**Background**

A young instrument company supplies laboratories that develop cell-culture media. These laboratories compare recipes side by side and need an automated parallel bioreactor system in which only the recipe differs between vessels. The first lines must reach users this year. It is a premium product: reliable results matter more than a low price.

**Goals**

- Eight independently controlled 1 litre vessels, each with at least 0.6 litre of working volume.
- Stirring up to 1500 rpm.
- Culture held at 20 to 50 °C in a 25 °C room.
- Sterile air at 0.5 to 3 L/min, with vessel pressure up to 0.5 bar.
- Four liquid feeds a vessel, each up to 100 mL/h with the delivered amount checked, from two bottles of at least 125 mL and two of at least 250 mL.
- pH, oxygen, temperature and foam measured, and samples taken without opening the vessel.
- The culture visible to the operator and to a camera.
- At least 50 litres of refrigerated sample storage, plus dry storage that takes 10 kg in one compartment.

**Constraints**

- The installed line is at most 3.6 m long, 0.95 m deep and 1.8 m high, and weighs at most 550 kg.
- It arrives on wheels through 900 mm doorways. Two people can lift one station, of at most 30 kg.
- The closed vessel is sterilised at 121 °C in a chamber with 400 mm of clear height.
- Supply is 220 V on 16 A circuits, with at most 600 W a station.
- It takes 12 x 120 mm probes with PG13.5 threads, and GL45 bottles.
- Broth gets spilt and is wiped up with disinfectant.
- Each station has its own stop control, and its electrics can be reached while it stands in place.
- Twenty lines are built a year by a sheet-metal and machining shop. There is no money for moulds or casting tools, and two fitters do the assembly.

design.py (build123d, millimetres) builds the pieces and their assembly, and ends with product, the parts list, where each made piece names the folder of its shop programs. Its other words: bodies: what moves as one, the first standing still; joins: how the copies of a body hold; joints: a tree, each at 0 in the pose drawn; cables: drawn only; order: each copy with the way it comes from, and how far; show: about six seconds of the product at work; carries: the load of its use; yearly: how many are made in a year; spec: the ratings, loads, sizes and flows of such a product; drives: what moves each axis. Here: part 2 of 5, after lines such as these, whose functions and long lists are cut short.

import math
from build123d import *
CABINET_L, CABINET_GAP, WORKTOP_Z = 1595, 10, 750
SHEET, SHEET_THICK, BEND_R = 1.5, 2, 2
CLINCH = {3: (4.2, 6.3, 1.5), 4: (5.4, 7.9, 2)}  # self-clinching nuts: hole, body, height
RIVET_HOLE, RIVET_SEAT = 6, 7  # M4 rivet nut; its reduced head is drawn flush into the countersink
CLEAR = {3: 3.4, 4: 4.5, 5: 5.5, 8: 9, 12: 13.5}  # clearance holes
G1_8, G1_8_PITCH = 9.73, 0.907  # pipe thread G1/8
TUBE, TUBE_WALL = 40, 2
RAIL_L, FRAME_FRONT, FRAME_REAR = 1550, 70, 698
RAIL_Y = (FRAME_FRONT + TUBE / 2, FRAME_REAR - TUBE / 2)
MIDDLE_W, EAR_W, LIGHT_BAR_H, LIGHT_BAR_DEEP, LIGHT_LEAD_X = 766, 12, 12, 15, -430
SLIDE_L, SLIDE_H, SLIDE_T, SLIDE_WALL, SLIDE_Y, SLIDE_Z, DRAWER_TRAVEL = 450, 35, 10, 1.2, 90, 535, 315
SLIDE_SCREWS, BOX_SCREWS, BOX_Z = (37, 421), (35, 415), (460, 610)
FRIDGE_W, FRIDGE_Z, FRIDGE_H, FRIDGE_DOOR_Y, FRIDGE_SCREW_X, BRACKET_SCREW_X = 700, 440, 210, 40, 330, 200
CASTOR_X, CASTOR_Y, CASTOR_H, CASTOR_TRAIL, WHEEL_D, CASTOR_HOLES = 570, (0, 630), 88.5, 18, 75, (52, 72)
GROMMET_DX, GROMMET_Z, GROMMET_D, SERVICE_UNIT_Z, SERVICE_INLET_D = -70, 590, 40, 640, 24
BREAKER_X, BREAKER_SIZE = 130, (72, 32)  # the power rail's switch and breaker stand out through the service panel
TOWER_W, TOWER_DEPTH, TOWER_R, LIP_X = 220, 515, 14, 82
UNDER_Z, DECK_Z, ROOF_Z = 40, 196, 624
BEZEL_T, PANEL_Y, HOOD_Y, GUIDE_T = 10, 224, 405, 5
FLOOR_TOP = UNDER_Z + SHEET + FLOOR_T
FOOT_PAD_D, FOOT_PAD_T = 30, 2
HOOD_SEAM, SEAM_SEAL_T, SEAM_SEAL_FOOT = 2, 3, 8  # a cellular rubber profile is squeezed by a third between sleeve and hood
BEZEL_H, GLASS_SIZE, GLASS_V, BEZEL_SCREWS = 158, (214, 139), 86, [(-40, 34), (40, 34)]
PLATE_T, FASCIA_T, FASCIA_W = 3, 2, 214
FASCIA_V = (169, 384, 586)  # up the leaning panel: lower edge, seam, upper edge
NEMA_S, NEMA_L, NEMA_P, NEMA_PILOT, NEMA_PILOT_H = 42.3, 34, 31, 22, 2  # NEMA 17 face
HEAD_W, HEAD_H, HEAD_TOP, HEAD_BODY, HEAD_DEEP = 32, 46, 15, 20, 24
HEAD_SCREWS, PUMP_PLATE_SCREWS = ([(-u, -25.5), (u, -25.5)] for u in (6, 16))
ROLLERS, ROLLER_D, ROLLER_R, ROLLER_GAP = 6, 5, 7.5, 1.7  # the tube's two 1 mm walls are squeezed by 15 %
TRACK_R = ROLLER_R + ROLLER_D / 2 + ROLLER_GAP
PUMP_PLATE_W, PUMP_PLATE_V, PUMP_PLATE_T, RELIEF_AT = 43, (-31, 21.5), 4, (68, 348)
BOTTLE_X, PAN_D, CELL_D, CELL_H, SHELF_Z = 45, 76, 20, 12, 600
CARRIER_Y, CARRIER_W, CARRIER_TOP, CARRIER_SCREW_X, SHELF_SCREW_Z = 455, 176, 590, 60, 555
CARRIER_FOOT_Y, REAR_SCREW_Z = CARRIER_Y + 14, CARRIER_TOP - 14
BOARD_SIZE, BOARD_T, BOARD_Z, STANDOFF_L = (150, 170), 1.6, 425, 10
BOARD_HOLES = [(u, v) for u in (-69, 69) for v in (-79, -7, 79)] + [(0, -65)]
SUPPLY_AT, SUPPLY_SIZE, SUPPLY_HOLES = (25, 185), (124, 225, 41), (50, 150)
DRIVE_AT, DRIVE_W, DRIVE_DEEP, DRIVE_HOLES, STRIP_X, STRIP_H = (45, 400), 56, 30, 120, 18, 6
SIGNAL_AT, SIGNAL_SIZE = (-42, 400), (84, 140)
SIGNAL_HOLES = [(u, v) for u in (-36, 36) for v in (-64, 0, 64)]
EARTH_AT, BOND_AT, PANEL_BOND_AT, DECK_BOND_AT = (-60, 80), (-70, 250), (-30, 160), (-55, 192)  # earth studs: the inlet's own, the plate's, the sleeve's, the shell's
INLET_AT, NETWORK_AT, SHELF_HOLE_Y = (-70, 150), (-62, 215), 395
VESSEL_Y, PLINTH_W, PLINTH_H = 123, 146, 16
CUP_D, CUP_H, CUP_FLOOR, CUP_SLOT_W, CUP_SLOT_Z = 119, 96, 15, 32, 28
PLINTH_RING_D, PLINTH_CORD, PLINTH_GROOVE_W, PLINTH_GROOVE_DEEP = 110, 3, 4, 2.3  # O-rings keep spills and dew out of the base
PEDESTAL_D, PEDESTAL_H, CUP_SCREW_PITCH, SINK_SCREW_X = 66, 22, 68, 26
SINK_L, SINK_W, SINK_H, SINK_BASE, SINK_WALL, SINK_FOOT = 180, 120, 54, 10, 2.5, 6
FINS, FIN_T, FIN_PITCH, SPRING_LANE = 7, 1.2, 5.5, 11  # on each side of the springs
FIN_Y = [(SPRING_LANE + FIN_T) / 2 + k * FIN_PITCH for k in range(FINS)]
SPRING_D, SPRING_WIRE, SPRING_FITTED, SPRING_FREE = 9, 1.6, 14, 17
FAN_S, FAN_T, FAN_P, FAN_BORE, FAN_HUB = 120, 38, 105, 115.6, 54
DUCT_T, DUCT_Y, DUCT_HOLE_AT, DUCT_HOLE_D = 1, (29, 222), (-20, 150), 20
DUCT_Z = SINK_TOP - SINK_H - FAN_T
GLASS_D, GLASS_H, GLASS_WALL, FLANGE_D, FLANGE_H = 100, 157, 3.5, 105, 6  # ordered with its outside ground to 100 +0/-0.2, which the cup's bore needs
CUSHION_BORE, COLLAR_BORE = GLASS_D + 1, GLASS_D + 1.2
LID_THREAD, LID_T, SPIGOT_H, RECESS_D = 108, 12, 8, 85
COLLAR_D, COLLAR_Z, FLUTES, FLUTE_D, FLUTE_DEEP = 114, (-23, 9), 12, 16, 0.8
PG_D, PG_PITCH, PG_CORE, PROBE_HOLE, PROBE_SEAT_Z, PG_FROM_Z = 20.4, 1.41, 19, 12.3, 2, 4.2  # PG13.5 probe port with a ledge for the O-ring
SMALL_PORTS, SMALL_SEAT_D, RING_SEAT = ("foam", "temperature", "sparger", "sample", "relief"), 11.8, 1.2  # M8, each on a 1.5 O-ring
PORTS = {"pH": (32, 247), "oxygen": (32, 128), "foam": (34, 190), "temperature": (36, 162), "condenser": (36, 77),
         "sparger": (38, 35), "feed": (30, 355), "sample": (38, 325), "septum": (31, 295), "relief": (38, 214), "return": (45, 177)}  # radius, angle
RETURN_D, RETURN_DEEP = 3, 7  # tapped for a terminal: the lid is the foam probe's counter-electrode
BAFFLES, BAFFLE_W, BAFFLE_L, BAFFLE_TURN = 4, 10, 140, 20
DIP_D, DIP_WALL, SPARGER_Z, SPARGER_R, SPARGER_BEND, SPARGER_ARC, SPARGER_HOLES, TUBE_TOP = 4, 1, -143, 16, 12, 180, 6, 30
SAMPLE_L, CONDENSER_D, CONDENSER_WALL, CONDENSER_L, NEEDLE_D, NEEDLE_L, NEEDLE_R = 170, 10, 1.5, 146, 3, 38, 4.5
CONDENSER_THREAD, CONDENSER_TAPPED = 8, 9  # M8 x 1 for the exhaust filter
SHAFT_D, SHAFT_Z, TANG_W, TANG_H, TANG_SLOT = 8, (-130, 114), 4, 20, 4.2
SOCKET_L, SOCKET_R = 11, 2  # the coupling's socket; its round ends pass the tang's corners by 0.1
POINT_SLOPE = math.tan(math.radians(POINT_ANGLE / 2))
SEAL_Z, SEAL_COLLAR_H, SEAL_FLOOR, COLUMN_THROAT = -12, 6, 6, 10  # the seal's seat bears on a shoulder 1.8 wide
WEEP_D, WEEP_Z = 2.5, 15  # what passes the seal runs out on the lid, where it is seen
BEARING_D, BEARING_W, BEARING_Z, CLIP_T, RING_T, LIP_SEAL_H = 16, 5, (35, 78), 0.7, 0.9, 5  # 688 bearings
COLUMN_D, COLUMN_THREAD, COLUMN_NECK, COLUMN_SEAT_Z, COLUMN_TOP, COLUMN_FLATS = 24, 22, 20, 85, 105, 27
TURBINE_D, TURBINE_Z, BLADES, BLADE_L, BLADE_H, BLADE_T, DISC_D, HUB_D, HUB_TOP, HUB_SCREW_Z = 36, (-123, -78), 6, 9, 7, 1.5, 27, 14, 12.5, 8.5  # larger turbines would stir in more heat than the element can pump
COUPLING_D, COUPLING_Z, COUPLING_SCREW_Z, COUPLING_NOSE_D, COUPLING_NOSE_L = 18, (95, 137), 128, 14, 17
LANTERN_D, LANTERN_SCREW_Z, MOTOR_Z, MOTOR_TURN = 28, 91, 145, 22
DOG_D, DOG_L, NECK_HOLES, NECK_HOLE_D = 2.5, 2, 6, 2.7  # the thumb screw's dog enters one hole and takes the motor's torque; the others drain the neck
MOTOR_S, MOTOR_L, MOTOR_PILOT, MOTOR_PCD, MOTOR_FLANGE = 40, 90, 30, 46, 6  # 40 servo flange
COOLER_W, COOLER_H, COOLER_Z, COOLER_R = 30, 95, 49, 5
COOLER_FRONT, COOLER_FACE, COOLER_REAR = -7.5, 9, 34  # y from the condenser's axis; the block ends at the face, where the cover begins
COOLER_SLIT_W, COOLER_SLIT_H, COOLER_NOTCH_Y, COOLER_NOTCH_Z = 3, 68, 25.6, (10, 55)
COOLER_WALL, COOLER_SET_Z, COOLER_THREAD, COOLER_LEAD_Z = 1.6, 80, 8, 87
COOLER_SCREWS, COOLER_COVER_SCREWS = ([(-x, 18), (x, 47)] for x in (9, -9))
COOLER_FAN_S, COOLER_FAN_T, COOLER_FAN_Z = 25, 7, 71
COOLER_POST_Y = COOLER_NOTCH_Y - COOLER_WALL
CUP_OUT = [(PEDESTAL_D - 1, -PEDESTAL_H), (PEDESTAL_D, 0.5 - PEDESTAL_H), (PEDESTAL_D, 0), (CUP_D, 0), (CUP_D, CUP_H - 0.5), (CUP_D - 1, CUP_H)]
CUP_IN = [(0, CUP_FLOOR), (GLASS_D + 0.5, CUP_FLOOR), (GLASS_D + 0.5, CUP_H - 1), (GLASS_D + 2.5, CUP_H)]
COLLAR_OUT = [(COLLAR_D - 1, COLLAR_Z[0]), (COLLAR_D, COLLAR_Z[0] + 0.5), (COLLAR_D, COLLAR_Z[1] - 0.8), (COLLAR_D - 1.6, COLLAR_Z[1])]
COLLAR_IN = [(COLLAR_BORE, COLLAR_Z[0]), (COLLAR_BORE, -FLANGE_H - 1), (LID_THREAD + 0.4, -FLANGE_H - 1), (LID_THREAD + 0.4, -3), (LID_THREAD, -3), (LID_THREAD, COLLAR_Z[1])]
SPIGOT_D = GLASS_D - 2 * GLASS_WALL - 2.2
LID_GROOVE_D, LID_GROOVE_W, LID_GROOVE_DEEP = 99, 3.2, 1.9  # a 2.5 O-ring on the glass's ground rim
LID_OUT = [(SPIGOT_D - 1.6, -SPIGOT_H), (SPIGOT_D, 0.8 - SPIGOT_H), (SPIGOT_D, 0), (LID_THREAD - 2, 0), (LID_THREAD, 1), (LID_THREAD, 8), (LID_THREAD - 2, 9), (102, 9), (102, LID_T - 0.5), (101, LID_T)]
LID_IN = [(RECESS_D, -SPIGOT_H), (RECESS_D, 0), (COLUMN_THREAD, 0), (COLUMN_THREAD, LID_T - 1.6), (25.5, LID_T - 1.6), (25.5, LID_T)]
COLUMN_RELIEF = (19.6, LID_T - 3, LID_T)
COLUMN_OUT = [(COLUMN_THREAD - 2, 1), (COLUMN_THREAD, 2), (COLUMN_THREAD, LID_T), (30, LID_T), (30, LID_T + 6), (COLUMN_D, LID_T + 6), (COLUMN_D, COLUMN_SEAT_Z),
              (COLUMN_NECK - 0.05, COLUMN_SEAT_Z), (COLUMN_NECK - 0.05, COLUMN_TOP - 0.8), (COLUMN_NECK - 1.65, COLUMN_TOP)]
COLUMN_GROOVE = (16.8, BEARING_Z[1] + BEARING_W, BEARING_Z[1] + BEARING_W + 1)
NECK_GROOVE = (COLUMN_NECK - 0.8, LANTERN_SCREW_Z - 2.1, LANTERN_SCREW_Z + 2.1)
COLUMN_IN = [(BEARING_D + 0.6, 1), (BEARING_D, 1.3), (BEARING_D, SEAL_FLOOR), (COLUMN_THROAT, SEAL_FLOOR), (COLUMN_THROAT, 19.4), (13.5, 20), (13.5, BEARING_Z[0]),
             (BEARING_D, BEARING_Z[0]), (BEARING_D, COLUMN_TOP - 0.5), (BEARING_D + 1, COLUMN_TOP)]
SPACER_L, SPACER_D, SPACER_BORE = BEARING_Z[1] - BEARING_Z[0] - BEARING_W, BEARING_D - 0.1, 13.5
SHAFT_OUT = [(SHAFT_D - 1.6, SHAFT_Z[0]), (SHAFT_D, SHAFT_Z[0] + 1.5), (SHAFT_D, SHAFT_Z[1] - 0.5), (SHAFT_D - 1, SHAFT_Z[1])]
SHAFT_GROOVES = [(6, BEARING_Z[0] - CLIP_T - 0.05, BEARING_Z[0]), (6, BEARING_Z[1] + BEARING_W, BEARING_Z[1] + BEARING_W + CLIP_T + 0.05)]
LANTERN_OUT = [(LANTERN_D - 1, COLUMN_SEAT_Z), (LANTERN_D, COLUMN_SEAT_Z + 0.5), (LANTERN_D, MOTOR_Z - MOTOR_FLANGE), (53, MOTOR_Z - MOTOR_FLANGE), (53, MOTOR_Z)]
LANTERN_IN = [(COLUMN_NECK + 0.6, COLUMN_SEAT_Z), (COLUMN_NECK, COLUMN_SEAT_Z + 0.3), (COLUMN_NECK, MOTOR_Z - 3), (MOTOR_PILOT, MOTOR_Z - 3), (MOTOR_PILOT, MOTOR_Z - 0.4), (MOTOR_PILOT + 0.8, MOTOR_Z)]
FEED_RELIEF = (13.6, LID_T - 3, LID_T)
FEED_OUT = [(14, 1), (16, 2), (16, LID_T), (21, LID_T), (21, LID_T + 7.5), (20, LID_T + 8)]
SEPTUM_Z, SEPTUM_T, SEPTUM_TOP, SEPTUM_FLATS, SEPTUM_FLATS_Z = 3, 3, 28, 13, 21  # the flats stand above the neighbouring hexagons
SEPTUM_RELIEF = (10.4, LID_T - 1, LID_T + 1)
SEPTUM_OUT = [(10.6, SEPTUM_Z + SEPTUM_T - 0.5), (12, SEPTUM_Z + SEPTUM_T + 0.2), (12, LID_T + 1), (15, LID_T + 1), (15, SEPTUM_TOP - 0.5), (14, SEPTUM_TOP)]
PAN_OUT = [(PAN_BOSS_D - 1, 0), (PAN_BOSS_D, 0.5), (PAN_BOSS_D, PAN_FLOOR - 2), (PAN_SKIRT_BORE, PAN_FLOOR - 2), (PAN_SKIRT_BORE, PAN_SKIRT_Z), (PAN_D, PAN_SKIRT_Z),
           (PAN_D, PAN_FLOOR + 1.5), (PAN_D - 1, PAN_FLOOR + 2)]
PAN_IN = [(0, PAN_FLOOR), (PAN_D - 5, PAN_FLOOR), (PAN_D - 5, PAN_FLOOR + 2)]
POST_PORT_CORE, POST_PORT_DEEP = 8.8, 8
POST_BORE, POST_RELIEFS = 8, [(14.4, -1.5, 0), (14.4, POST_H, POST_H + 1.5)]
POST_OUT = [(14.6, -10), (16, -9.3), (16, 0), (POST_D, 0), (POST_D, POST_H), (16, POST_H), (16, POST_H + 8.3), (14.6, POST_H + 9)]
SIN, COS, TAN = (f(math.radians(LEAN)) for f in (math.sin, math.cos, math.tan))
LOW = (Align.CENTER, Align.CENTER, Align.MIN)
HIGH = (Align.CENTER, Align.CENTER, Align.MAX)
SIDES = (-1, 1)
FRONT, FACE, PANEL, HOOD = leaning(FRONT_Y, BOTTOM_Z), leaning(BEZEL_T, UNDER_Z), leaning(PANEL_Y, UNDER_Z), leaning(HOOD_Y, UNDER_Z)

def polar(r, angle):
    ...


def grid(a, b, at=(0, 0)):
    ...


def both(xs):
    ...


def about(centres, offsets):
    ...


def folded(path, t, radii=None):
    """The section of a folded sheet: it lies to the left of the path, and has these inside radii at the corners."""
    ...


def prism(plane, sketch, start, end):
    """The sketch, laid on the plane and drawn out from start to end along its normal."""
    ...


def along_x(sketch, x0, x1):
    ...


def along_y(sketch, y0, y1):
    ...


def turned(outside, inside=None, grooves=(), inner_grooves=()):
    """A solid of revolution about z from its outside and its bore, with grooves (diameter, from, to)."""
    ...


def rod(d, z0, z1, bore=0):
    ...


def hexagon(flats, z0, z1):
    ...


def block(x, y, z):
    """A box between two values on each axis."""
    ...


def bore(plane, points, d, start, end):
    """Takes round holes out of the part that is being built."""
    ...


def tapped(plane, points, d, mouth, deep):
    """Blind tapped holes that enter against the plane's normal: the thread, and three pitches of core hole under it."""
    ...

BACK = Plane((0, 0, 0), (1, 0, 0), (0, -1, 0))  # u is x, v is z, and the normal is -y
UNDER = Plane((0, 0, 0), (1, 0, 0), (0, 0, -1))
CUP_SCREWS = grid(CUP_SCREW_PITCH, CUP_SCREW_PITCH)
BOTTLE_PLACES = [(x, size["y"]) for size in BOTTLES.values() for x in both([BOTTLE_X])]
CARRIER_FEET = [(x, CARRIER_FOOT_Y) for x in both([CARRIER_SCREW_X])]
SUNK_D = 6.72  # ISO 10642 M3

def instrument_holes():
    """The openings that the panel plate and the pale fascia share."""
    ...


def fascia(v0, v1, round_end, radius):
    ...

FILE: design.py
def make_pale_fascia():
    with BuildPart() as panel:
        with BuildSketch(PANEL):
            add(fascia(FASCIA_V[0], FASCIA_V[1] - 0.4, 0, 18))
            add(instrument_holes(), mode=Mode.SUBTRACT)
        extrude(amount=FASCIA_T)
    return panel.part


def make_cell_shelf():
    """Carries the four load cells under the roof."""
    half, front = TOWER_W / 2 - SHEET, PANEL_Y + (SHELF_Z - UNDER_Z) * TAN + 40
    with BuildPart() as shelf:
        add(along_x(folded([(CARRIER_Y, SHELF_SCREW_Z - 10), (CARRIER_Y, SHELF_Z + SHEET_THICK), (front, SHELF_Z + SHEET_THICK)], SHEET_THICK), -half, half))
        for s in SIDES:  # the flange leaves a cable way at each side
            add(block(sorted((s * (CARRIER_SCREW_X + 15), s * half)), (CARRIER_Y - 6, CARRIER_Y), (0, ROOF_Z)), mode=Mode.SUBTRACT)
        bore(Plane.XY, BOTTLE_PLACES, CLINCH[4][0], SHELF_Z, ROOF_Z)
        bore(Plane.XY, [(0, SHELF_HOLE_Y)], 24, SHELF_Z, ROOF_Z)
        bore(BACK, [(x, SHELF_SCREW_Z) for x in both([CARRIER_SCREW_X])], CLINCH[3][0], -CARRIER_Y, SHEET_THICK - CARRIER_Y)
    return shelf.part


SUPPLY_SCREWS = grid(*SUPPLY_HOLES, SUPPLY_AT)
STANDOFFS = [(-u, BOARD_Z + v) for u, v in BOARD_HOLES]
SIGNAL_STANDOFFS = about([SIGNAL_AT], SIGNAL_HOLES)
DRIVE_SCREWS = about([DRIVE_AT], [(0, v) for v in both([DRIVE_HOLES / 2])])


def make_electronics_plate():
    """Carries the electrics."""
    rear = TOWER_DEPTH - SHEET
    path = [(rear, REAR_SCREW_Z - 8), (rear, CARRIER_TOP), (CARRIER_Y, CARRIER_TOP), (CARRIER_Y, FLOOR_TOP), (CARRIER_FOOT_Y + 10, FLOOR_TOP)]
    with BuildPart() as plate:
        add(along_x(folded(path, SHEET), -CARRIER_W / 2, CARRIER_W / 2))
        for points, d in ((SUPPLY_SCREWS, CLEAR[4]), (STANDOFFS + SIGNAL_STANDOFFS + DRIVE_SCREWS, CLINCH[3][0]), ([EARTH_AT, BOND_AT], 4), ([(x, SHELF_SCREW_Z) for x in both([CARRIER_SCREW_X])], CLEAR[3])):
            bore(BACK, points, d, -CARRIER_Y - SHEET, -CARRIER_Y)
        bore(BACK, [(x, REAR_SCREW_Z) for x in both([CARRIER_SCREW_X])], CLINCH[3][0], -rear, SHEET - rear)
        bore(Plane.XY, CARRIER_FEET, CLINCH[3][0], FLOOR_TOP, FLOOR_TOP + SHEET)
    return plate.part


GUIDE_V, GUIDE_RIM = (DECK_Z - UNDER_Z - GUIDE_T * SIN) / COS, 14


def make_light_guide():
    """Glows in the seam between base and tower."""
    with BuildPart() as guide:
        with BuildSketch(PANEL):
            with Locations((0, GUIDE_V / 2)):
                RectangleRounded(TOWER_W, GUIDE_V, TOWER_R)
                Rectangle(TOWER_W - 2 * GUIDE_RIM, GUIDE_V - 2 * GUIDE_RIM, mode=Mode.SUBTRACT)
            Rectangle(TOWER_W - 2 * GUIDE_RIM, 2 * GUIDE_RIM, mode=Mode.SUBTRACT)
        extrude(amount=GUIDE_T)
    return guide.part


def make_bezel():
    with BuildPart() as bezel:
        with BuildSketch(FACE):
            with Locations((0, BEZEL_H / 2 - 0.5)):
                RectangleRounded(TOWER_W, BEZEL_H, TOWER_R + 1)
        extrude(amount=BEZEL_T)
        fillet(bezel.faces().sort_by(Axis(FACE.origin, FACE.z_dir))[-1].edges(), 2)
        with BuildSketch(BACK.offset(-BEZEL_T)):  # a spigot centres it in the shell
            with Locations((0, (FLOOR_TOP + DECK_Z - SHEET - 0.3) / 2)):
                RectangleRounded(TOWER_W - 2 * SHEET - 0.6, DECK_Z - SHEET - 0.3 - FLOOR_TOP, TOWER_R - 1.5)
                RectangleRounded(TOWER_W - 2 * SHEET - 5.6, DECK_Z - SHEET - 5.3 - FLOOR_TOP, TOWER_R - 4, mode=Mode.SUBTRACT)
        spigot = extrude(amount=-40, mode=Mode.PRIVATE)
        add(split(split(spigot, FACE.offset(1), Keep.BOTTOM, mode=Mode.PRIVATE), FACE.offset(-8), Keep.TOP, mode=Mode.PRIVATE))
        for x, y in BEZEL_SCREWS:
            add(block((x - 6, x + 6), (BEZEL_T, y + 6), (FLOOR_TOP, FLOOR_TOP + 12)))
        bore(Plane.XY, BEZEL_SCREWS, 2.3, FLOOR_TOP, FLOOR_TOP + 12)
        with BuildSketch(FACE.offset(BEZEL_T)):
            with Locations((0, GLASS_V)):
                RectangleRounded(GLASS_SIZE[0] + 0.6, GLASS_SIZE[1] + 0.6, 12.3)
        extrude(amount=-1.5, mode=Mode.SUBTRACT)
        with BuildSketch(FACE):
            with Locations((0, GLASS_V)):
                RectangleRounded(186, 112, 4)
        extrude(amount=BEZEL_T, mode=Mode.SUBTRACT)
    return bezel.part


def circuit_board(size, holes):
    with BuildPart() as board:
        with BuildSketch():
            Rectangle(*size)
            with Locations(*holes):
                Circle(1.6, mode=Mode.SUBTRACT)
        extrude(amount=BOARD_T)
    return board.part


def make_controller_board():
    return circuit_board(BOARD_SIZE, BOARD_HOLES)


def make_signal_board():
    """Reads the electrodes, the Pt100, the foam probe and the load cells."""
    return circuit_board(SIGNAL_SIZE, SIGNAL_HOLES)


PAN_THREAD = 8


def make_bottle_pan():
    """Its skirt drips clear of the roof's hole."""
    with BuildPart() as pan:
        add(turned(PAN_OUT, PAN_IN))
        tapped(UNDER, [(0, 0)], 4, 0, PAN_THREAD)
    return pan.part


def make_air_post():
    low, high = POST_OUT[0][1], POST_OUT[-1][1]
    thread_end = low + POST_PORT_DEEP
    port = [(G1_8, low), (G1_8, thread_end), (POST_PORT_CORE, thread_end), (POST_PORT_CORE, thread_end + 3), (POST_BORE, thread_end + 3.15)]
    return turned(POST_OUT, [*port, (POST_BORE, high)], POST_RELIEFS)


# ================================================================ thermal unit, made pieces
def make_plinth():
    """Keeps the cup's heat from the deck; hollow underneath."""
    with BuildPart() as plinth:
        with BuildSketch():
            RectangleRounded(PLINTH_W, PLINTH_W, 22)
        extrude(amount=PLINTH_H)
        fillet(plinth.edges().group_by(Axis.Z)[-1], 5)
        with BuildSketch():
            RectangleRounded(PLINTH_W - 8, PLINTH_W - 8, 18)
            Circle(PLINTH_RING_D / 2 + PLINTH_GROOVE_W, mode=Mode.SUBTRACT)
            Circle(PLINTH_RING_D / 2 - PLINTH_GROOVE_W)
            Circle(PEDESTAL_D / 2 + 7, mode=Mode.SUBTRACT)
            with Locations(*CUP_SCREWS):
                Circle(9.5, mode=Mode.SUBTRACT)
        extrude(amount=PLINTH_H - 3, mode=Mode.SUBTRACT)
        for z in (0, PLINTH_H - PLINTH_GROOVE_DEEP):
            add(rod(PLINTH_RING_D + PLINTH_GROOVE_W, z, z + PLINTH_GROOVE_DEEP, PLINTH_RING_D - PLINTH_GROOVE_W), mode=Mode.SUBTRACT)
        bore(Plane.XY, [(0, 0)], PEDESTAL_D + 0.6, 0, PLINTH_H)
        bore(Plane.XY, CUP_SCREWS, CLEAR[4], 0, PLINTH_H)
    return plinth.part


CUP_THREAD, PEDESTAL_THREAD = 10, 14
SINK_SCREWS = [(x, 0) for x in both([SINK_SCREW_X])]


def make_cup():
    with BuildPart() as cup:
        add(turned(CUP_OUT, CUP_IN))
        add(block(both([CUP_SLOT_W / 2]), both([CUP_D]), (CUP_SLOT_Z, CUP_H)), mode=Mode.SUBTRACT)
        tapped(UNDER, CUP_SCREWS, 4, 0, CUP_THREAD)
        tapped(UNDER, SINK_SCREWS, 4, PEDESTAL_H, PEDESTAL_THREAD)
    return cup.part


def sink_section():
    """The whole extruded section, from the middle of its face; the outer fins end in feet for the fan."""
    wall, fins = FIN_Y[-1] + FIN_PITCH - FIN_T / 2, []
    for middle in FIN_Y[::-1]:
        fins += [(middle + FIN_T / 2, -SINK_BASE), (middle + FIN_T / 2, 2 - SINK_H), (middle - FIN_T / 2, 2 - SINK_H), (middle - FIN_T / 2, -SINK_BASE)]
    half = [(wall + SINK_WALL, 0), (wall + SINK_WALL, SINK_FOOT - SINK_H), (SINK_W / 2, SINK_FOOT - SINK_H), (SINK_W / 2, -SINK_H), (wall, -SINK_H), (wall, -SINK_BASE), *fins]
    return half + [(-a, b) for a, b in half[::-1]]


FAN_SCREWS = grid(FAN_P, FAN_P)


def make_heat_sink():
    with BuildPart() as sink:
        with BuildSketch(Plane.YZ):
            Polygon(*sink_section()[::-1], align=None)
        extrude(amount=SINK_L / 2, both=True)
        bore(Plane.XY, SINK_SCREWS, CLEAR[4], -SINK_BASE, 0)
        bore(Plane.XY, FAN_SCREWS, 4, -SINK_H, SINK_FOOT - SINK_H)
    return sink.part


def make_air_divider():
    """Parts the air that the fan draws through the floor from the warm air that leaves by the side slots."""
    half = TOWER_W / 2 - SHEET - 1
    with BuildPart() as divider:
        add(along_x(folded([(DUCT_Y[1], DECK_Z - SHEET - 1), (DUCT_Y[1], DUCT_Z), (DUCT_Y[0], DUCT_Z)], DUCT_T), -half, half))
        for s in SIDES:  # the flange clears the shell's round corners
            add(block(sorted((s * (half - 10), s * half)), (DUCT_Y[1], DUCT_Y[1] + DUCT_T), (DECK_Z - TOWER_R, DECK_Z)), mode=Mode.SUBTRACT)
        bore(Plane.XY, [(0, VESSEL_Y)], FAN_BORE, DUCT_Z - DUCT_T, DUCT_Z)
        bore(Plane.XY, about([(0, VESSEL_Y)], FAN_SCREWS), CLEAR[4], DUCT_Z - DUCT_T, DUCT_Z)
        bore(BACK, [DUCT_HOLE_AT], DUCT_HOLE_D, -DUCT_Y[1] - DUCT_T, -DUCT_Y[1])
    return divider.part


def make_sink_spring():
    return rod(SPRING_D, 0, SPRING_FITTED, SPRING_D - 2 * SPRING_WIRE)


# ================================================================ vessel and stirrer, made pieces
PORT = {name: polar(*place) for name, place in PORTS.items()}
FEED_SEAT_D = 19.5


def make_lid():
    with BuildPart() as lid:
        add(turned(LID_OUT, LID_IN))
        add(rod(LID_GROOVE_D + LID_GROOVE_W, 0, LID_GROOVE_DEEP, LID_GROOVE_D - LID_GROOVE_W), mode=Mode.SUBTRACT)
        for names, steps in ((("pH", "oxygen"), ((PROBE_HOLE, 0), (PG_CORE, PROBE_SEAT_Z), (PG_D, PG_FROM_Z))),
                             (SMALL_PORTS, ((8, 0), (SMALL_SEAT_D, LID_T - RING_SEAT))),
                             (("feed",), ((16, 0), (FEED_SEAT_D, LID_T - RING_SEAT))),
                             (("septum",), ((SEPTUM_BORE, 0), (11, SEPTUM_Z), (12, SEPTUM_Z + 2))),
                             (("condenser",), ((CONDENSER_D + 0.1, 0),))):
            for d, floor in steps:
                bore(Plane.XY, [PORT[name] for name in names], d, floor, LID_T)
        tapped(Plane.XY, [PORT["return"]], RETURN_D, LID_T, RETURN_DEEP)
    return lid.part


FLUTE_R, FLUTE_Z = (COLLAR_D + FLUTE_D) / 2 - FLUTE_DEEP, COLLAR_Z[0] + 4


def make_collar():
    with BuildPart() as collar:
        add(turned(COLLAR_OUT, COLLAR_IN))
        bore(Plane.XY, [polar(FLUTE_R, (k + 0.5) * 360 / FLUTES) for k in range(FLUTES)], FLUTE_D, FLUTE_Z, COLLAR_Z[1])
    return collar.part


def make_cushion():
    return rod(FLANGE_D + 0.8, 0, 1, CUSHION_BORE)


def make_baffle():
    """Stepped to sit in the lid's spigot."""
    outer = SPIGOT_D / 2 - 0.4
    inner = outer - BAFFLE_W
    with BuildPart() as baffle:
        with BuildSketch(Plane.XZ):
            Polygon((inner, 0), (inner, -BAFFLE_L), (outer, -BAFFLE_L), (outer, -SPIGOT_H), (RECESS_D / 2 - 0.1, -SPIGOT_H), (RECESS_D / 2 - 0.1, 0), align=None)
        extrude(amount=SHEET_THICK / 2, both=True)
    return baffle.part


SPARGER_ARM = math.sqrt(PORTS["sparger"][0] ** 2 - SPARGER_R ** 2)
SPARGER_TURN = PORTS["sparger"][1] - math.degrees(math.atan2(-SPARGER_R, -SPARGER_ARM))
SPARGER_JETS = [polar(SPARGER_R, -90 + SPARGER_ARC * (k + 0.5) / SPARGER_HOLES) for k in range(SPARGER_HOLES)]
SPARGER_TAIL = 16


def make_sparger():
    """Comes down beside the turbines and runs along a tangent into a U under them; the jets face down."""
    x, y, z = -SPARGER_ARM, -SPARGER_R, SPARGER_Z
    end = Vector(*polar(SPARGER_R, SPARGER_ARC - 90), z)
    with BuildPart() as sparger:
        with BuildLine() as path:
            FilletPolyline((x, y, TUBE_TOP), (x, y, z), (0, y, z), radius=SPARGER_BEND)
            ThreePointArc((0, y, z), (*polar(SPARGER_R, SPARGER_ARC / 2 - 90), z), end)
            Line(end, end + Vector(*polar(SPARGER_TAIL, SPARGER_ARC)))
        with BuildSketch(Plane((x, y, TUBE_TOP))):
            Circle(DIP_D / 2)
            Circle(DIP_D / 2 - DIP_WALL, mode=Mode.SUBTRACT)
        sweep(path=path.wire())
        bore(Plane.XY, SPARGER_JETS, 1, z - DIP_D, z)
    return sparger.part


PLUG_OUT = [(DIP_D - 2 * DIP_WALL - 0.05, -3), (DIP_D - 2 * DIP_WALL - 0.05, 0), (DIP_D, 0), (DIP_D, 1.5)]


def make_sparger_plug():
    return turned(PLUG_OUT)


def make_sample_tube():
    return rod(DIP_D, -SAMPLE_L, 0, DIP_D - 2 * DIP_WALL)


def make_condenser():
    with BuildPart() as tube:
        add(rod(CONDENSER_D, 0, CONDENSER_L, CONDENSER_D - 2 * CONDENSER_WALL))
        bore(Plane.XY, [(0, 0)], CONDENSER_THREAD, CONDENSER_L - CONDENSER_TAPPED, CONDENSER_L)
    return tube.part


NEEDLES, FEED_FLATS = [polar(NEEDLE_R, 45 + 90 * k) for k in range(4)], 19


def make_feed_plug():
    with BuildPart() as plug:
        add(turned(FEED_OUT, grooves=[FEED_RELIEF]))
        bore(Plane.XY, NEEDLES, NEEDLE_D + 0.1, 0, 30)
        for s in SIDES:
            add(block(sorted((s * FEED_FLATS / 2, s * 20)), (-20, 20), (LID_T + 2, 30)), mode=Mode.SUBTRACT)
    return plug.part


def make_feed_needle():
    return rod(NEEDLE_D, -NEEDLE_L, 0, NEEDLE_D - 1)


SEPTUM_BORE = 6


def make_septum_cap():
    with BuildPart() as cap:
        add(turned(SEPTUM_OUT, [(SEPTUM_BORE, SEPTUM_OUT[0][1]), (SEPTUM_BORE, SEPTUM_TOP)], [SEPTUM_RELIEF]))
        for s in SIDES:
            add(block(sorted((s * SEPTUM_FLATS / 2, s * 20)), (-20, 20), (SEPTUM_FLATS_Z, SEPTUM_TOP)), mode=Mode.SUBTRACT)
    return cap.part


NECK_PLANES = [Plane.YZ.rotated((0, 0, MOTOR_TURN + k * 360 / NECK_HOLES)) for k in range(NECK_HOLES)]


def make_column():
    with BuildPart() as column:
        add(turned(COLUMN_OUT, COLUMN_IN, [COLUMN_RELIEF, NECK_GROOVE], [COLUMN_GROOVE]))
        for s in SIDES:
            add(block(sorted((s * COLUMN_FLATS / 2, s * 20)), (-20, 20), (LID_T, LID_T + 6)), mode=Mode.SUBTRACT)
        bore(Plane.YZ, [(0, WEEP_Z)], WEEP_D, -COLUMN_FLATS, COLUMN_FLATS)
        for plane in NECK_PLANES:
            bore(plane, [(0, LANTERN_SCREW_Z)], NECK_HOLE_D, 0, COLUMN_NECK)
    return column.part


def make_bearing_spacer():
    return rod(SPACER_D, 0, SPACER_L, SPACER_BORE)


def make_shaft():
    half, top = TANG_W / 2, SHAFT_Z[1]
    with BuildPart() as shaft:
        add(turned(SHAFT_OUT, grooves=SHAFT_GROOVES))
        with BuildSketch(Plane.XZ):
            Polygon((0, top), (half, top - half / POINT_SLOPE), (half, top - TANG_H), (SHAFT_D, top - TANG_H), (SHAFT_D, top), align=None)
            mirror(about=Plane.YZ)
        extrude(amount=SHAFT_D, both=True, mode=Mode.SUBTRACT)
    return shaft.part


TURBINE_BORE = SHAFT_D + 0.05


def make_seal_collar():
    """Backs the seal's spring, and sets its working length."""
    with BuildPart() as collar:
        add(rod(HUB_D, -SEAL_COLLAR_H, 0, TURBINE_BORE))
        bore(BACK, [(0, -SEAL_COLLAR_H / 2)], 3, 0, HUB_D)
    return collar.part


def make_turbine():
    """Six flat blades on a disc, cut from one piece so that no crevice holds culture."""
    with BuildPart() as turbine:
        add(rod(HUB_D, -BLADE_H / 2, HUB_TOP))
        Cylinder(DISC_D / 2, BLADE_T)
        with PolarLocations(TURBINE_D / 2 - BLADE_L / 2, BLADES):
            Box(BLADE_L, BLADE_T, BLADE_H)
        bore(Plane.XY, [(0, 0)], TURBINE_BORE, -BLADE_H, HUB_TOP)
        bore(BACK, [(0, HUB_SCREW_Z)], 3, 0, HUB_D)
    return turbine.part


COUPLING_BORE_Z = MOTOR_Z - 26
COUPLING_OUT = [(COUPLING_NOSE_D, COUPLING_Z[0]), (COUPLING_NOSE_D, COUPLING_Z[0] + COUPLING_NOSE_L), (COUPLING_D, COUPLING_Z[0] + COUPLING_NOSE_L + 2), (COUPLING_D, COUPLING_Z[1] - 0.5), (COUPLING_D - 1, COUPLING_Z[1])]
COUPLING_IN = [(0, COUPLING_BORE_Z), (SHAFT_D, COUPLING_BORE_Z), (SHAFT_D, COUPLING_Z[1] - 0.4), (SHAFT_D + 0.8, COUPLING_Z[1])]


def make_coupling():
    """Stays on the motor's shaft."""
    tip, reach = COUPLING_Z[0], COUPLING_NOSE_D / 2 + 0.5
    with BuildPart() as coupling:
        add(turned(COUPLING_OUT, COUPLING_IN))
        with BuildSketch(Plane.XY.offset(tip)):
            RectangleRounded(TANG_SLOT, SOCKET_L, SOCKET_R)
        extrude(amount=TANG_H, mode=Mode.SUBTRACT)
        with BuildSketch(Plane.YZ):
            Polygon((0, tip), (reach, tip), (reach, tip + reach / POINT_SLOPE), align=None)
            mirror(about=Plane.YZ)
        extrude(amount=COUPLING_D, both=True, mode=Mode.SUBTRACT)
        bore(BACK, [(0, COUPLING_SCREW_Z)], 4, 0, COUPLING_D)
    return coupling.part


SERVO_SCREWS = [polar(MOTOR_PCD / 2, a) for a in (135, 315)]
LANTERN_WINDOW = (14, 6)


def make_lantern():
    with BuildPart() as lantern:
        add(turned(LANTERN_OUT, LANTERN_IN))
        add(block(both([MOTOR_S / 2]), both([MOTOR_S / 2]), (0, MOTOR_Z)), mode=Mode.INTERSECT)
        bore(Plane.XY, SERVO_SCREWS, 4, MOTOR_Z - MOTOR_FLANGE, MOTOR_Z)
        bore(Plane.YZ, [(0, LANTERN_SCREW_Z)], 4, 0, LANTERN_D)
        with BuildSketch(BACK):  # the key reaches the coupling's screw through this window
            with Locations((0, COUPLING_SCREW_Z)):
                SlotOverall(*LANTERN_WINDOW, rotation=90)
        extrude(amount=LANTERN_D, mode=Mode.SUBTRACT)
    return lantern.part


COOLER_BORE = CONDENSER_D + 0.2
REARWARD = Plane((0, 0, 0), (-1, 0, 0), (0, 1, 0))  # u is -x, v is z, and the normal is y


def cooler_body(inset=0):
    """The rounded form that block and cover share, or the room that far inside it; the condenser is its z axis."""
    with BuildPart() as body:
        add(block(both([COOLER_W / 2 - inset]), (COOLER_FRONT + inset, COOLER_REAR - inset), (inset, COOLER_H - inset)))
        fillet(body.edges(), COOLER_R - inset)
    return body.part

def make_cooler_block():
    """Stays on the condenser; the thermoelectric module on its face is unscrewed for the autoclave, with the cover on."""
    with BuildPart() as cooler:
        add(cooler_body())
        split(bisect_by=REARWARD.offset(COOLER_FACE), keep=Keep.BOTTOM)
        bore(Plane.XY, [(0, 0)], COOLER_BORE, 0, COOLER_H)
        tapped(REARWARD, COOLER_SCREWS, 3, COOLER_FACE, COOLER_THREAD)
        bore(Plane.YZ, [(0, COOLER_SET_Z)], 4, -COOLER_W / 2, 0)
    return cooler.part


def make_cooler_cover():
    """The fan draws air through the grille above the notch and drives it down the fins, out of the slots in the notch and the floor."""
    (z0, z1), wall = COOLER_NOTCH_Z, COOLER_WALL
    with BuildPart() as room:
        add(cooler_body(wall))
        add(block(both([COOLER_W]), (COOLER_POST_Y, COOLER_REAR), (z0 - wall, z1 + wall)), mode=Mode.SUBTRACT)
    with BuildPart() as cover:
        add(cooler_body())
        split(bisect_by=REARWARD.offset(COOLER_FACE + 0.3), keep=Keep.TOP)
        with BuildSketch(Plane.YZ):
            with Locations((COOLER_REAR, (z0 + z1) / 2)):
                RectangleRounded(2 * (COOLER_REAR - COOLER_NOTCH_Y), z1 - z0, 2)
            with Locations((COOLER_FACE, 0)):
                RectangleRounded(2 * COOLER_SLIT_W, 2 * COOLER_SLIT_H, 1.5)
        extrude(amount=COOLER_W, both=True, mode=Mode.SUBTRACT)
        add(room.part, mode=Mode.SUBTRACT)
        with BuildSketch(REARWARD.offset(COOLER_POST_Y)):
            for z, slots in ((COOLER_FAN_Z, 6), ((z0 + z1) / 2, 5)):
                with Locations((0, z)):
                    with GridLocations(0, 4, 1, slots):
                        SlotOverall(COOLER_W - 2 * COOLER_R - 1, 2.4)
            for points, d in ((COOLER_COVER_SCREWS, CLEAR[3]), (COOLER_SCREWS, 6.2), ([(0, COOLER_LEAD_Z)], 3)):
                with Locations(*points):
                    Circle(d / 2)
        extrude(amount=COOLER_REAR, mode=Mode.SUBTRACT)
        with BuildSketch():
            with Locations((0, COOLER_POST_Y - 4.5)):
                with GridLocations(0, 4, 1, 3):
                    SlotOverall(COOLER_W - 2 * COOLER_R - 1, 2.4)
        extrude(amount=wall, mode=Mode.SUBTRACT)
    return cover.part


# ================================================================ standard parts
HEADS = {"ISO7380": {3: (5.7, 1.65, 2), 4: (7.6, 2.2, 2.5), 8: (14, 4.4, 5)}, "ISO4762": {3: (5.5, 3, 2.5), 4: (7, 4, 3), 8: (13, 8, 6)}}


def make_screw(kind, d, length):
    tip = [(0.77 * d, -length), (d, 0.12 * d - length)]
    if kind in HEADS:
        head, high, key = HEADS[kind][d]
        crown = [(head, 0.15 * high), (0.9 * head, 0.42 * high), (0.72 * head, 0.75 * high), (0.45 * head, high)] if kind == "ISO7380" else [(head, 0.9 * high), (0.9 * head, high)]
        outline = [*tip, (d, 0), (head, 0), *crown]
    else:
        high, key = 0, 2 if kind == "ISO10642" else d / 2
        outline = [*tip, (d, (d - SUNK_D) / 2), (SUNK_D, 0)] if kind == "ISO10642" else [*tip, (d, 0)]
    with BuildPart() as screw:
        add(turned(outline))
        add(hexagon(key, high - 0.35 * d, high), mode=Mode.SUBTRACT)
    return screw.part


def make_tapping_screw():
    return turned([(0.6, -13), (2.9, -10.7), (2.9, 0), (5.5, 0), (5.5, 1.4), (3.6, 2.4)])


THUMB_L = 8


def make_thumb_screw():
    with BuildPart() as screw:
        add(turned([(DOG_D - 0.6, -THUMB_L - DOG_L), (DOG_D, 0.3 - THUMB_L - DOG_L), (DOG_D, -THUMB_L), (3.6, -THUMB_L), (4, 0.2 - THUMB_L), (4, 0), (16, 0), (16, 3), (15, 3.5)]))
        bore(Plane.XY, [polar(8.3, 20 * k) for k in range(18)], 1.4, 0, 3.5)
    return screw.part


def make_nut(d, flats, high):
    with BuildPart() as nut:
        add(hexagon(flats, 0, high))
        bore(Plane.XY, [(0, 0)], d, 0, high)
    return nut.part


def make_clinch_nut(d):
    hole, body, high = CLINCH[d]
    return turned([(hole, -0.9), (hole, 0), (body, 0), (body, high)], [(d, -0.9), (d, high)])


RIVET_THREAD = (-3.2, -9.2)


def make_rivet_nut():
    """As set, with its neck folded behind the tube's wall; z = 0 is the tube's face."""
    (start, end), seat = RIVET_THREAD, (RIVET_HOLE - RIVET_SEAT) / 2
    outside = [(5.9, end), (5.9, -TUBE_WALL - 1), (8, -TUBE_WALL - 1), (8, -TUBE_WALL), (RIVET_HOLE, -TUBE_WALL), (RIVET_HOLE, seat), (6.9, seat + 0.45), (6.9, 0)]
    return turned(outside, [(4, end), (4, start), (4.7, start), (4.7, 0)])


WASHER_T = 0.8


def make_washer():
    return rod(9, 0, WASHER_T, 4.3)


def make_earth_stud():
    return turned([(4, 0), (4, 11.5), (3.1, 12)])


def make_earth_lug():
    with BuildPart() as lug:
        add(rod(8, 0, 0.8, 4.3))
        add(block((-2, 2), (3, 8), (0, 0.8)))
        add(block((-3.5, 3.5), (8, 15), (0, 4)))
    return lug.part


def make_toothed_washer():
    return rod(8, 0, 0.5, 4.3)


def make_standoff():
    return rod(4.2, 0, STANDOFF_L, 3)


def make_o_ring(inside, cord):
    with BuildPart() as ring:
        Torus((inside + cord) / 2, cord / 2)
    return ring.part


def make_bearing_inner():
    return rod(10.6, 0, BEARING_W, SHAFT_D)


def make_bearing_outer():
    return rod(BEARING_D, 0, BEARING_W, 10.7)


def make_e_clip():
    with BuildPart() as clip:
        add(rod(12, 0, CLIP_T, 6))
        with BuildSketch():
            Polygon((0, -2.6), (7, -3.2), (7, 3.2), (0, 2.6), align=None)
        extrude(amount=CLIP_T, mode=Mode.SUBTRACT)
    return clip.part


def make_retaining_ring():
    with BuildPart() as ring:
        add(rod(COLUMN_GROOVE[0], 0, RING_T, 14))
        add(block((0, 10), (-1.5, 1.5), (0, 1)), mode=Mode.SUBTRACT)
    return ring.part


def make_lip_seal():
    """Shuts the column above the bearings against steam and wash water."""
    lip = [(14, 0), (14, 3.8), (10.5, 3.8), (10.5, 1), (8.6, 1), (SHAFT_D - 0.2, 2), (9, 3.5), (9, LIP_SEAL_H)]
    return turned([(BEARING_D - 0.4, 0), (BEARING_D + 0.2, 0.7), (BEARING_D + 0.2, LIP_SEAL_H)], lip)


def make_grommet(hole, inside, sheet, collar=1.5):
    """z = 0 is the sheet's inner face; a blind one has no bore."""
    lip = min(2.5, hole / 8)
    return turned([(hole - 1, -3), (hole + lip, 0), (hole, 0), (hole, sheet), (hole + 2.5 * lip, sheet), (hole + 2 * lip, sheet + collar)], [(inside, -3), (inside, sheet + collar)])


# ================================================================ bought units of the cabinet
def make_castor_top():
    with BuildPart() as top:
        with BuildSketch():
            RectangleRounded(CASTOR_HOLES[0] + 20, CASTOR_HOLES[1] + 18, 8)
            with Locations(*grid(*CASTOR_HOLES)):
                Circle(CLEAR[8] / 2, mode=Mode.SUBTRACT)
        extrude(amount=-4)
        add(turned([(22, -12.9), (22, -12.1), (12, -12.1), (12, -8.9), (54, -8.9), (54, -4)]))
    return top.part


AXLE_Z = WHEEL_D / 2 - CASTOR_H


def make_castor_fork():
    with BuildPart() as fork:
        with BuildSketch(BACK):
            with Locations((CASTOR_TRAIL, AXLE_Z)):
                Circle(15)
            with Locations((CASTOR_TRAIL - 6, -13)):
                Rectangle(72, 8)
            make_hull()
        extrude(amount=20, both=True)
        add(block((-60, 60), (-17, 17), (-CASTOR_H, -12)), mode=Mode.SUBTRACT)
        bore(Plane.XY, [(0, 0)], 12.2, -13, 0)
        add(along_y(folded([(40, -12), (48, -12), (59, -36), (70, -36)], 2.5), -12, 12))  # brake pedal
        with Locations(Pos(CASTOR_TRAIL, 0, AXLE_Z) * Rot(90, 0, 0)):
            add(turned([(14, -23), (17, -22), (17, -20), (10, -20), (10, 20), (17, 20), (17, 22), (14, 23)]))
    return fork.part


def make_castor_wheel():
    with BuildPart() as wheel:
        with BuildSketch(Plane.XZ) as section:
            Polygon((5.1, -16.8), (11, -16.8), (13, -11), (26, -11), (28, -15), (WHEEL_D / 2, -15), (WHEEL_D / 2, 15), (28, 15), (26, 11), (13, 11), (11, 16.8), (5.1, 16.8), align=None)
            fillet(section.vertices().group_by(Axis.X)[-1], 5)
        revolve(axis=Axis.Z)
    return wheel.part


def make_foot_stud():
    with BuildPart() as stud:
        add(turned([(12, 10), (12, 129), (10, 130)]))
        add(hexagon(17, 12, 22))
    return stud.part


def make_foot_pad():
    return turned([(48, 0), (48, 5), (44, 8), (24, 10)])


def slide_rail(high, z0, z1, web):
    """A channel along y that lies between z0 and z1, with its web at one of them."""
    with BuildPart() as rail:
        add(block((-high / 2, high / 2), (0, SLIDE_L), (z0, z1)))
        add(block(both([high / 2 - SLIDE_WALL]), (0, SLIDE_L), (z0 + SLIDE_WALL, z1) if web == z0 else (z0, z1 - SLIDE_WALL)), mode=Mode.SUBTRACT)
    return rail.part


def make_slide_outer():
    with BuildPart() as rail:
        add(slide_rail(SLIDE_H, 0, SLIDE_T - 1.5, 0))
        for s in SIDES:  # lips that hold the ball cages
            add(block(sorted((s * (SLIDE_H / 2 - 3.9), s * SLIDE_H / 2)), (0, SLIDE_L), (SLIDE_T - 1.5 - SLIDE_WALL, SLIDE_T - 1.5)))
        bore(Plane.XY, [(0, y) for y in SLIDE_SCREWS], 4.3, 0, SLIDE_WALL)
    return rail.part


def make_slide_inner():
    with BuildPart() as rail:
        add(slide_rail(26.6, 3, SLIDE_T, SLIDE_T))
        for s in SIDES:
            add(block(sorted((s * (SLIDE_H / 2 - 5), s * (SLIDE_H / 2 - SLIDE_WALL - 0.1))), (0, SLIDE_L), (3, SLIDE_T - 1.6 - SLIDE_WALL)))
        bore(Plane.XY, [(0, y) for y in BOX_SCREWS], 4.3, SLIDE_T - SLIDE_WALL, SLIDE_T)
    return rail.part


FRIDGE_ROOM = ((-315, 315), (FRAME_FRONT + 2, 450), (FRIDGE_Z + 30, FRIDGE_Z + 162))


def make_fridge_case():
    half = FRIDGE_W / 2
    with BuildPart() as case:
        add(block((-half, half), (FRAME_FRONT + 2, 480), (FRIDGE_Z, FRIDGE_Z + FRIDGE_H)))
        add(block(*FRIDGE_ROOM), mode=Mode.SUBTRACT)
        add(block((-half, half), (480, FRAME_REAR - 2), (FRIDGE_Z, FRIDGE_Z + 3)))
        with Locations((-150, 565, FRIDGE_Z + 3)):  # compressor
            add(turned([(120, 0), (140, 15), (140, 90), (115, 120), (50, 135)]))
        for k in range(12):  # condenser
            add(block((20 + 22 * k, 24 + 22 * k), (480, 590), (FRIDGE_Z, FRIDGE_Z + 120)))
        for s in SIDES:
            add(block(sorted((s * (FRIDGE_SCREW_X - 8), s * half)), (FRAME_FRONT, FRAME_FRONT + TUBE), (FRIDGE_Z + 3, FRIDGE_Z + FRIDGE_H)), mode=Mode.SUBTRACT)
        bore(Plane.XY, [(x, y) for x in both([FRIDGE_SCREW_X]) for y in RAIL_Y], CLEAR[4], FRIDGE_Z, FRIDGE_Z + 3)
    return case.part


def make_fridge_drawer():
    (x0, x1), (y0, y1), (z0, z1) = FRIDGE_ROOM
    with BuildPart() as drawer:
        add(block((x0 - 15, x1 + 15), (FRIDGE_DOOR_Y, y0), (z0 - 12, z1 + 12)))
        add(block((x0 + 0.2, x1 - 0.2), (y0, y1 - 5), (z0 + 0.1, z1 - 0.2)))
        add(block((x0 + 4, x1 - 4), (y0, y1 - 9), (z0 + 4, z1)), mode=Mode.SUBTRACT)
        bore(BACK, [(x, SLIDE_Z) for x in both([BRACKET_SCREW_X])], CLEAR[4], -y0, 0)
    return drawer.part


def make_light_bar():
    with BuildPart() as bar:
        Box(CABINET_L - 2 * EAR_W - 2, LIGHT_BAR_H, LIGHT_BAR_DEEP, align=LOW)
        fillet(bar.edges().filter_by(Axis.X).group_by(Axis.Z)[-1], 2)
    return bar.part


PORT_DEEP = 8


def make_service_unit(x, span, high, deep, ports, step, port, breaker=False):
    """A box with a row of ports underneath; its back has two tapped holes and the inlet for the building's supply."""
    with BuildPart() as unit:
        Box(span + 30, high, deep, align=LOW)
        with Locations((0, -high / 2, deep / 2)):
            with GridLocations(step, 0, ports, 1):
                Box(port[0], 2 * PORT_DEEP, port[1], mode=Mode.SUBTRACT)
        add(rod(SERVICE_INLET_D, -8, 0, SERVICE_INLET_D - 8))
        if breaker:
            with Locations((BREAKER_X, 0)):
                Box(*BREAKER_SIZE, 4, align=HIGH)
                with GridLocations(36, 0, 2, 1):
                    Box(24, 6, 12, align=HIGH)  # the levers of switch and breaker
                with Locations((18, 10)):
                    Cylinder(3, 6, align=HIGH)  # test button
        bore(Plane.XY, [(u, 0) for u in both([span / 2])], 4, 0, 8)
    return unit.part


# ================================================================ bought units of the tower
def make_tower_foot():
    return turned([(32, FOOT_PAD_T), (35, FOOT_PAD_T + 1), (37, 10), (37, 13), (32, 13), (32, 16), (37, 16), (37, 22), (35, 23), (8, 23), (8, 57), (6.5, 58)])


def make_tower_foot_pad():
    return turned([(FOOT_PAD_D - 4.8, -FOOT_PAD_T), (FOOT_PAD_D, 0)])


def make_seam_seal():
    """An L section: its foot sticks inside the sleeve, and the hood's edge presses its web."""
    low = UNDER_Z + TOWER_R + 2
    with BuildPart() as seal:
        for inset, rear, front in ((0, HOOD_SEAM - SEAM_SEAL_T, HOOD_SEAM), (SHEET, 0, HOOD_SEAM + SEAM_SEAL_FOOT)):
            x, top = TOWER_W / 2 - inset, ROOF_Z - inset
            band = along_y(folded([(x, low), (x, top), (-x, top), (-x, low)], SHEET, [TOWER_R - inset - SHEET] * 2), PANEL_Y, TOWER_DEPTH)
            add(split(split(band, HOOD.offset(rear), Keep.TOP, mode=Mode.PRIVATE), HOOD.offset(front), Keep.BOTTOM, mode=Mode.PRIVATE))
    return seal.part


def make_display():
    with BuildPart() as display:
        with BuildSketch():
            RectangleRounded(*GLASS_SIZE, 12)
        extrude(amount=1.5)
        Box(178, 104, 7, align=HIGH)
        Box(110, 70, 14, align=HIGH)
    return display.part


def make_led_strip():
    return block((GUIDE_RIM + 2 - TOWER_W / 2, TOWER_W / 2 - GUIDE_RIM - 2), (-2, 0), (0.2, GUIDE_T))


def make_pump_motor():
    with BuildPart() as motor:
        Box(NEMA_S, NEMA_S, NEMA_L, align=HIGH)
        chamfer(motor.edges().filter_by(Axis.Z), 4.5)
        add(rod(NEMA_PILOT - 0.03, 0, NEMA_PILOT_H))
        add(block((-8, 8), (-NEMA_S / 2 - 5, 0), (-NEMA_L, 8 - NEMA_L)))  # six-way socket
        bore(Plane.XY, [(0, 0)], 5.2, -NEMA_L + 4, NEMA_PILOT_H)
        bore(Plane.XY, grid(NEMA_P, NEMA_P), 3, -4.5, 0)
    return motor.part


def d_shaft(d, z0, z1, flat_from):
    with BuildPart() as shaft:
        add(turned([(d, z0), (d, z1 - 0.3), (d - 0.6, z1)]))
        add(block((-d, d), (-d, 0.5 - d / 2), (flat_from, z1)), mode=Mode.SUBTRACT)
    return shaft.part


def make_pump_shaft():
    return d_shaft(5, 4.2 - NEMA_L, 24, 6)


TUBE_R, TUBE_Z, TUBE_END_V, HEAD_SEAT = TRACK_R - ROLLER_GAP / 2, 12, HEAD_TOP - HEAD_H - 4, 7
HEAD_TO_MOTOR = FASCIA_T + PLATE_T + PUMP_PLATE_T
CLIP_V, CLIP_W, CLIP_Z, CLIP_WALL, CLIP_BARB = -10, 8, 8, 1.2, 0.5


def head_outline():
    with BuildSketch() as outline:
        with Locations((0, HEAD_TOP - HEAD_H / 2)):
            RectangleRounded(HEAD_W, HEAD_H, 2.5)
    return outline.sketch


def make_pump_head():
    """Its spigot centres the track on the motor. Track and slots are open to the front, so that the tube is changed with the head in place."""
    spigot, side = NEMA_PILOT_H + 0.2 - HEAD_TO_MOTOR, HEAD_W / 2 - CLIP_WALL - 0.1
    with BuildPart() as head:
        add(prism(Plane.XY, head_outline(), 0, HEAD_BODY))
        add(turned([(NEMA_PILOT - 0.65, spigot), (NEMA_PILOT - 0.05, spigot + 0.3), (NEMA_PILOT - 0.05, 0)]))
        bore(Plane.XY, [(0, 0)], 2 * TRACK_R, 1.5, HEAD_BODY)
        bore(Plane.XY, [(0, 0)], 12, spigot, HEAD_BODY)
        for s in SIDES:
            add(block((s * TUBE_R - 1, s * TUBE_R + 1), (HEAD_TOP - HEAD_H, -1), (TUBE_Z - 2.2, HEAD_BODY)), mode=Mode.SUBTRACT)
            for x, top in ((side, HEAD_BODY), (side - CLIP_BARB, CLIP_Z + 2.1)):  # for the cover's clips
                add(block(sorted((s * x, s * HEAD_W)), (CLIP_V - CLIP_W / 2 - 0.1, CLIP_V + CLIP_W / 2 + 0.1), (CLIP_Z - 0.5, top)), mode=Mode.SUBTRACT)
        bore(Plane.XY, HEAD_SCREWS, CLEAR[3], 0, HEAD_BODY)
        bore(Plane.XY, HEAD_SCREWS, 6, HEAD_SEAT, HEAD_BODY)
    return head.part


def make_pump_cover():
    """Clips on the head, and is pulled off by its lip."""
    bottom, x = HEAD_TOP - HEAD_H, HEAD_W / 2 - CLIP_WALL
    with BuildPart() as cover:
        add(prism(Plane.XY, head_outline(), HEAD_BODY, HEAD_DEEP))
        chamfer(cover.edges().group_by(Axis.Z)[-1], 1)
        add(block((2.5 - HEAD_W / 2, HEAD_W / 2 - 2.5), (bottom, bottom + 2), (HEAD_BODY, HEAD_DEEP + 5)))
        bore(Plane.XY, [(0, 0)], 18.4, HEAD_BODY, HEAD_DEEP)
        with BuildSketch(Plane.XZ.offset(-CLIP_V)):
            Polygon((x, CLIP_Z), (HEAD_W / 2, CLIP_Z), (HEAD_W / 2, HEAD_BODY), (x, HEAD_BODY), (x, CLIP_Z + 2.3), (x - CLIP_BARB, CLIP_Z + 1.8), (x - CLIP_BARB, CLIP_Z + 1.2), align=None)
            mirror(about=Plane.YZ)
        extrude(amount=CLIP_W / 2, both=True)
    return cover.part


def make_pump_rotor():
    with BuildPart() as rotor:
        add(rod(18, 2, 6))
        add(rod(8, 6, 18))
        add(rod(18, 18, HEAD_DEEP - 0.2))
        with PolarLocations(ROLLER_R, ROLLERS):
            add(rod(ROLLER_D, 5, 19))
        with Locations((0, 0, -HEAD_TO_MOTOR)):
            add(make_pump_shaft(), mode=Mode.SUBTRACT)
    return rotor.part


def make_pump_tube():
    """Lies flattened between the rollers and the track, with its 0.5 bore pressed to a slit."""
    bottom, r = TUBE_END_V, TUBE_R
    with BuildPart() as tube:
        with BuildLine() as path:
            Line((-r, bottom, TUBE_Z), (-r, 0, TUBE_Z))
            ThreePointArc((-r, 0, TUBE_Z), (0, r, TUBE_Z), (r, 0, TUBE_Z))
            Line((r, 0, TUBE_Z), (r, bottom, TUBE_Z))
        with BuildSketch(Plane((-r, bottom, TUBE_Z), (0, 0, 1), (0, 1, 0))) as section:
            Rectangle(4.2, ROLLER_GAP - 0.1)
            chamfer(section.vertices(), 0.6)
            Rectangle(0.7, 0.3, mode=Mode.SUBTRACT)
        sweep(path=path.wire())
    return tube.part


def make_socket():
    return turned([(12, -20), (12, -13), (16, -13), (16, 0), (22, 0), (22, 3), (16, 3), (16, 11)], [(0, 4), (13, 4), (13, 11)])


PLUG_L, PLUG_SCREW_Z = 40, 21


def make_plug():
    with BuildPart() as plug:
        add(turned([(20, 4), (21, 5), (21, 14), (19, 16), (16, 16), (16, 26), (17, PLUG_L - 6)]))
        add(rod(16, 4, 11, 12.8), mode=Mode.SUBTRACT)
        add(make_plug_clamp(), mode=Mode.SUBTRACT)
    return plug.part


def make_plug_clamp():
    with BuildPart() as clamp:
        add(rod(19, PLUG_L - 6, PLUG_L, 9))
        chamfer(clamp.edges().group_by(Axis.Z)[-1].sort_by(SortBy.RADIUS)[-1], 1.5)
        add(rod(12, PLUG_SCREW_Z - 3, PLUG_L - 6, 9))
        with Locations(Pos(0, 0, PLUG_SCREW_Z) * Rot(0, 90, 0)):  # the screw that locks the shell
            add(turned([(2, 5), (2, 7.5), (4, 7.5), (4, 9), (3, 9.5)]))
        add(block((8.8, 10), (-2, 2), (PLUG_SCREW_Z - 0.3, PLUG_SCREW_Z + 0.3)), mode=Mode.SUBTRACT)
    return clamp.part


def make_union():
    return turned([(12, -20), (12, 0), (15, 0), (15, 5), (11, 6), (11, 9)], [(4, -20), (4, 9)])


FITTING_H, FITTING_REACH, RELIEF_L, RELIEF_PORT_Z = 13, 18.5, 12, 20


def make_post_fitting():
    """An elbow: the hose leaves sideways, above the electronics plate's flange."""
    with BuildPart() as fitting:
        add(turned([(G1_8, -6), (G1_8, 0), (10.5, 0), (10.5, FITTING_H + 4), (8, FITTING_H + 5.5)]))
        add(hexagon(13, 0, 5))
        with Locations(Pos(0, 0, FITTING_H) * Rot(0, 90, 0)):
            add(turned([(9.8, 0), (9.8, FITTING_REACH - 2.2), (8, FITTING_REACH - 2.2), (8, FITTING_REACH)]))
        bore(Plane.XY, [(0, 0)], 3, -6, FITTING_H + 1)
        bore(Plane.YZ, [(0, FITTING_H)], 4.2, 0, FITTING_REACH)
    return fitting.part


def make_post_gasket():
    return rod(14, -0.1, 1.1, POST_BORE)


def make_relief_valve():
    """The air passes along y; its threaded nose blows off under the floor."""
    with BuildPart() as valve:
        add(block((-8, 8), both([RELIEF_L]), (0, 30)))
        add(rod(12, -10, 0, 5))
        bore(BACK, [(0, RELIEF_PORT_Z)], 4, -RELIEF_L, RELIEF_L)
    return valve.part


TEE_Z, TEE_L = -34, 13


def make_gauge_case(rim, panel):
    """A panel gauge has a threaded barrel and a push-in tee behind its rim, the other a stem."""
    back = [(8, TEE_Z), (8, -24), (40, -24), (40, 0)] if panel else [(G1_8, -18), (G1_8, -11), (rim - 2, -10), (rim - 2, 0)]
    with BuildPart() as case:
        add(turned([*back, (rim, 0), (rim, 4), (rim - 3, 7)], [(0, 3), (35, 3), (35, 7)]))
        if panel:
            with Locations(Pos(0, 0, TEE_Z) * Rot(0, 90, 0)):
                add(rod(9, -TEE_L, TEE_L))
            bore(Plane.YZ, [(0, TEE_Z)], 4, -TEE_L, TEE_L)
    return case.part


def make_gauge_dial():
    with BuildPart() as dial:
        add(rod(35, 3, 4, 1.5))
        with Locations((0, 0, 4)):
            with PolarLocations(14.5, 11, -45, 297):
                Box(3, 0.6, 0.6, mode=Mode.SUBTRACT)
    return dial.part


def make_gauge_pointer():
    with BuildPart() as pointer:
        with BuildSketch(Plane.XY.offset(4)):
            Polygon((-4, -1.2), (12, -0.4), (12, 0.4), (-4, 1.2), align=None, rotation=135)
            Circle(2)
        extrude(amount=1)
        add(rod(1.5, 3, 4))
    return pointer.part


def make_gauge_nut():
    return rod(46, 0, 4, 40)
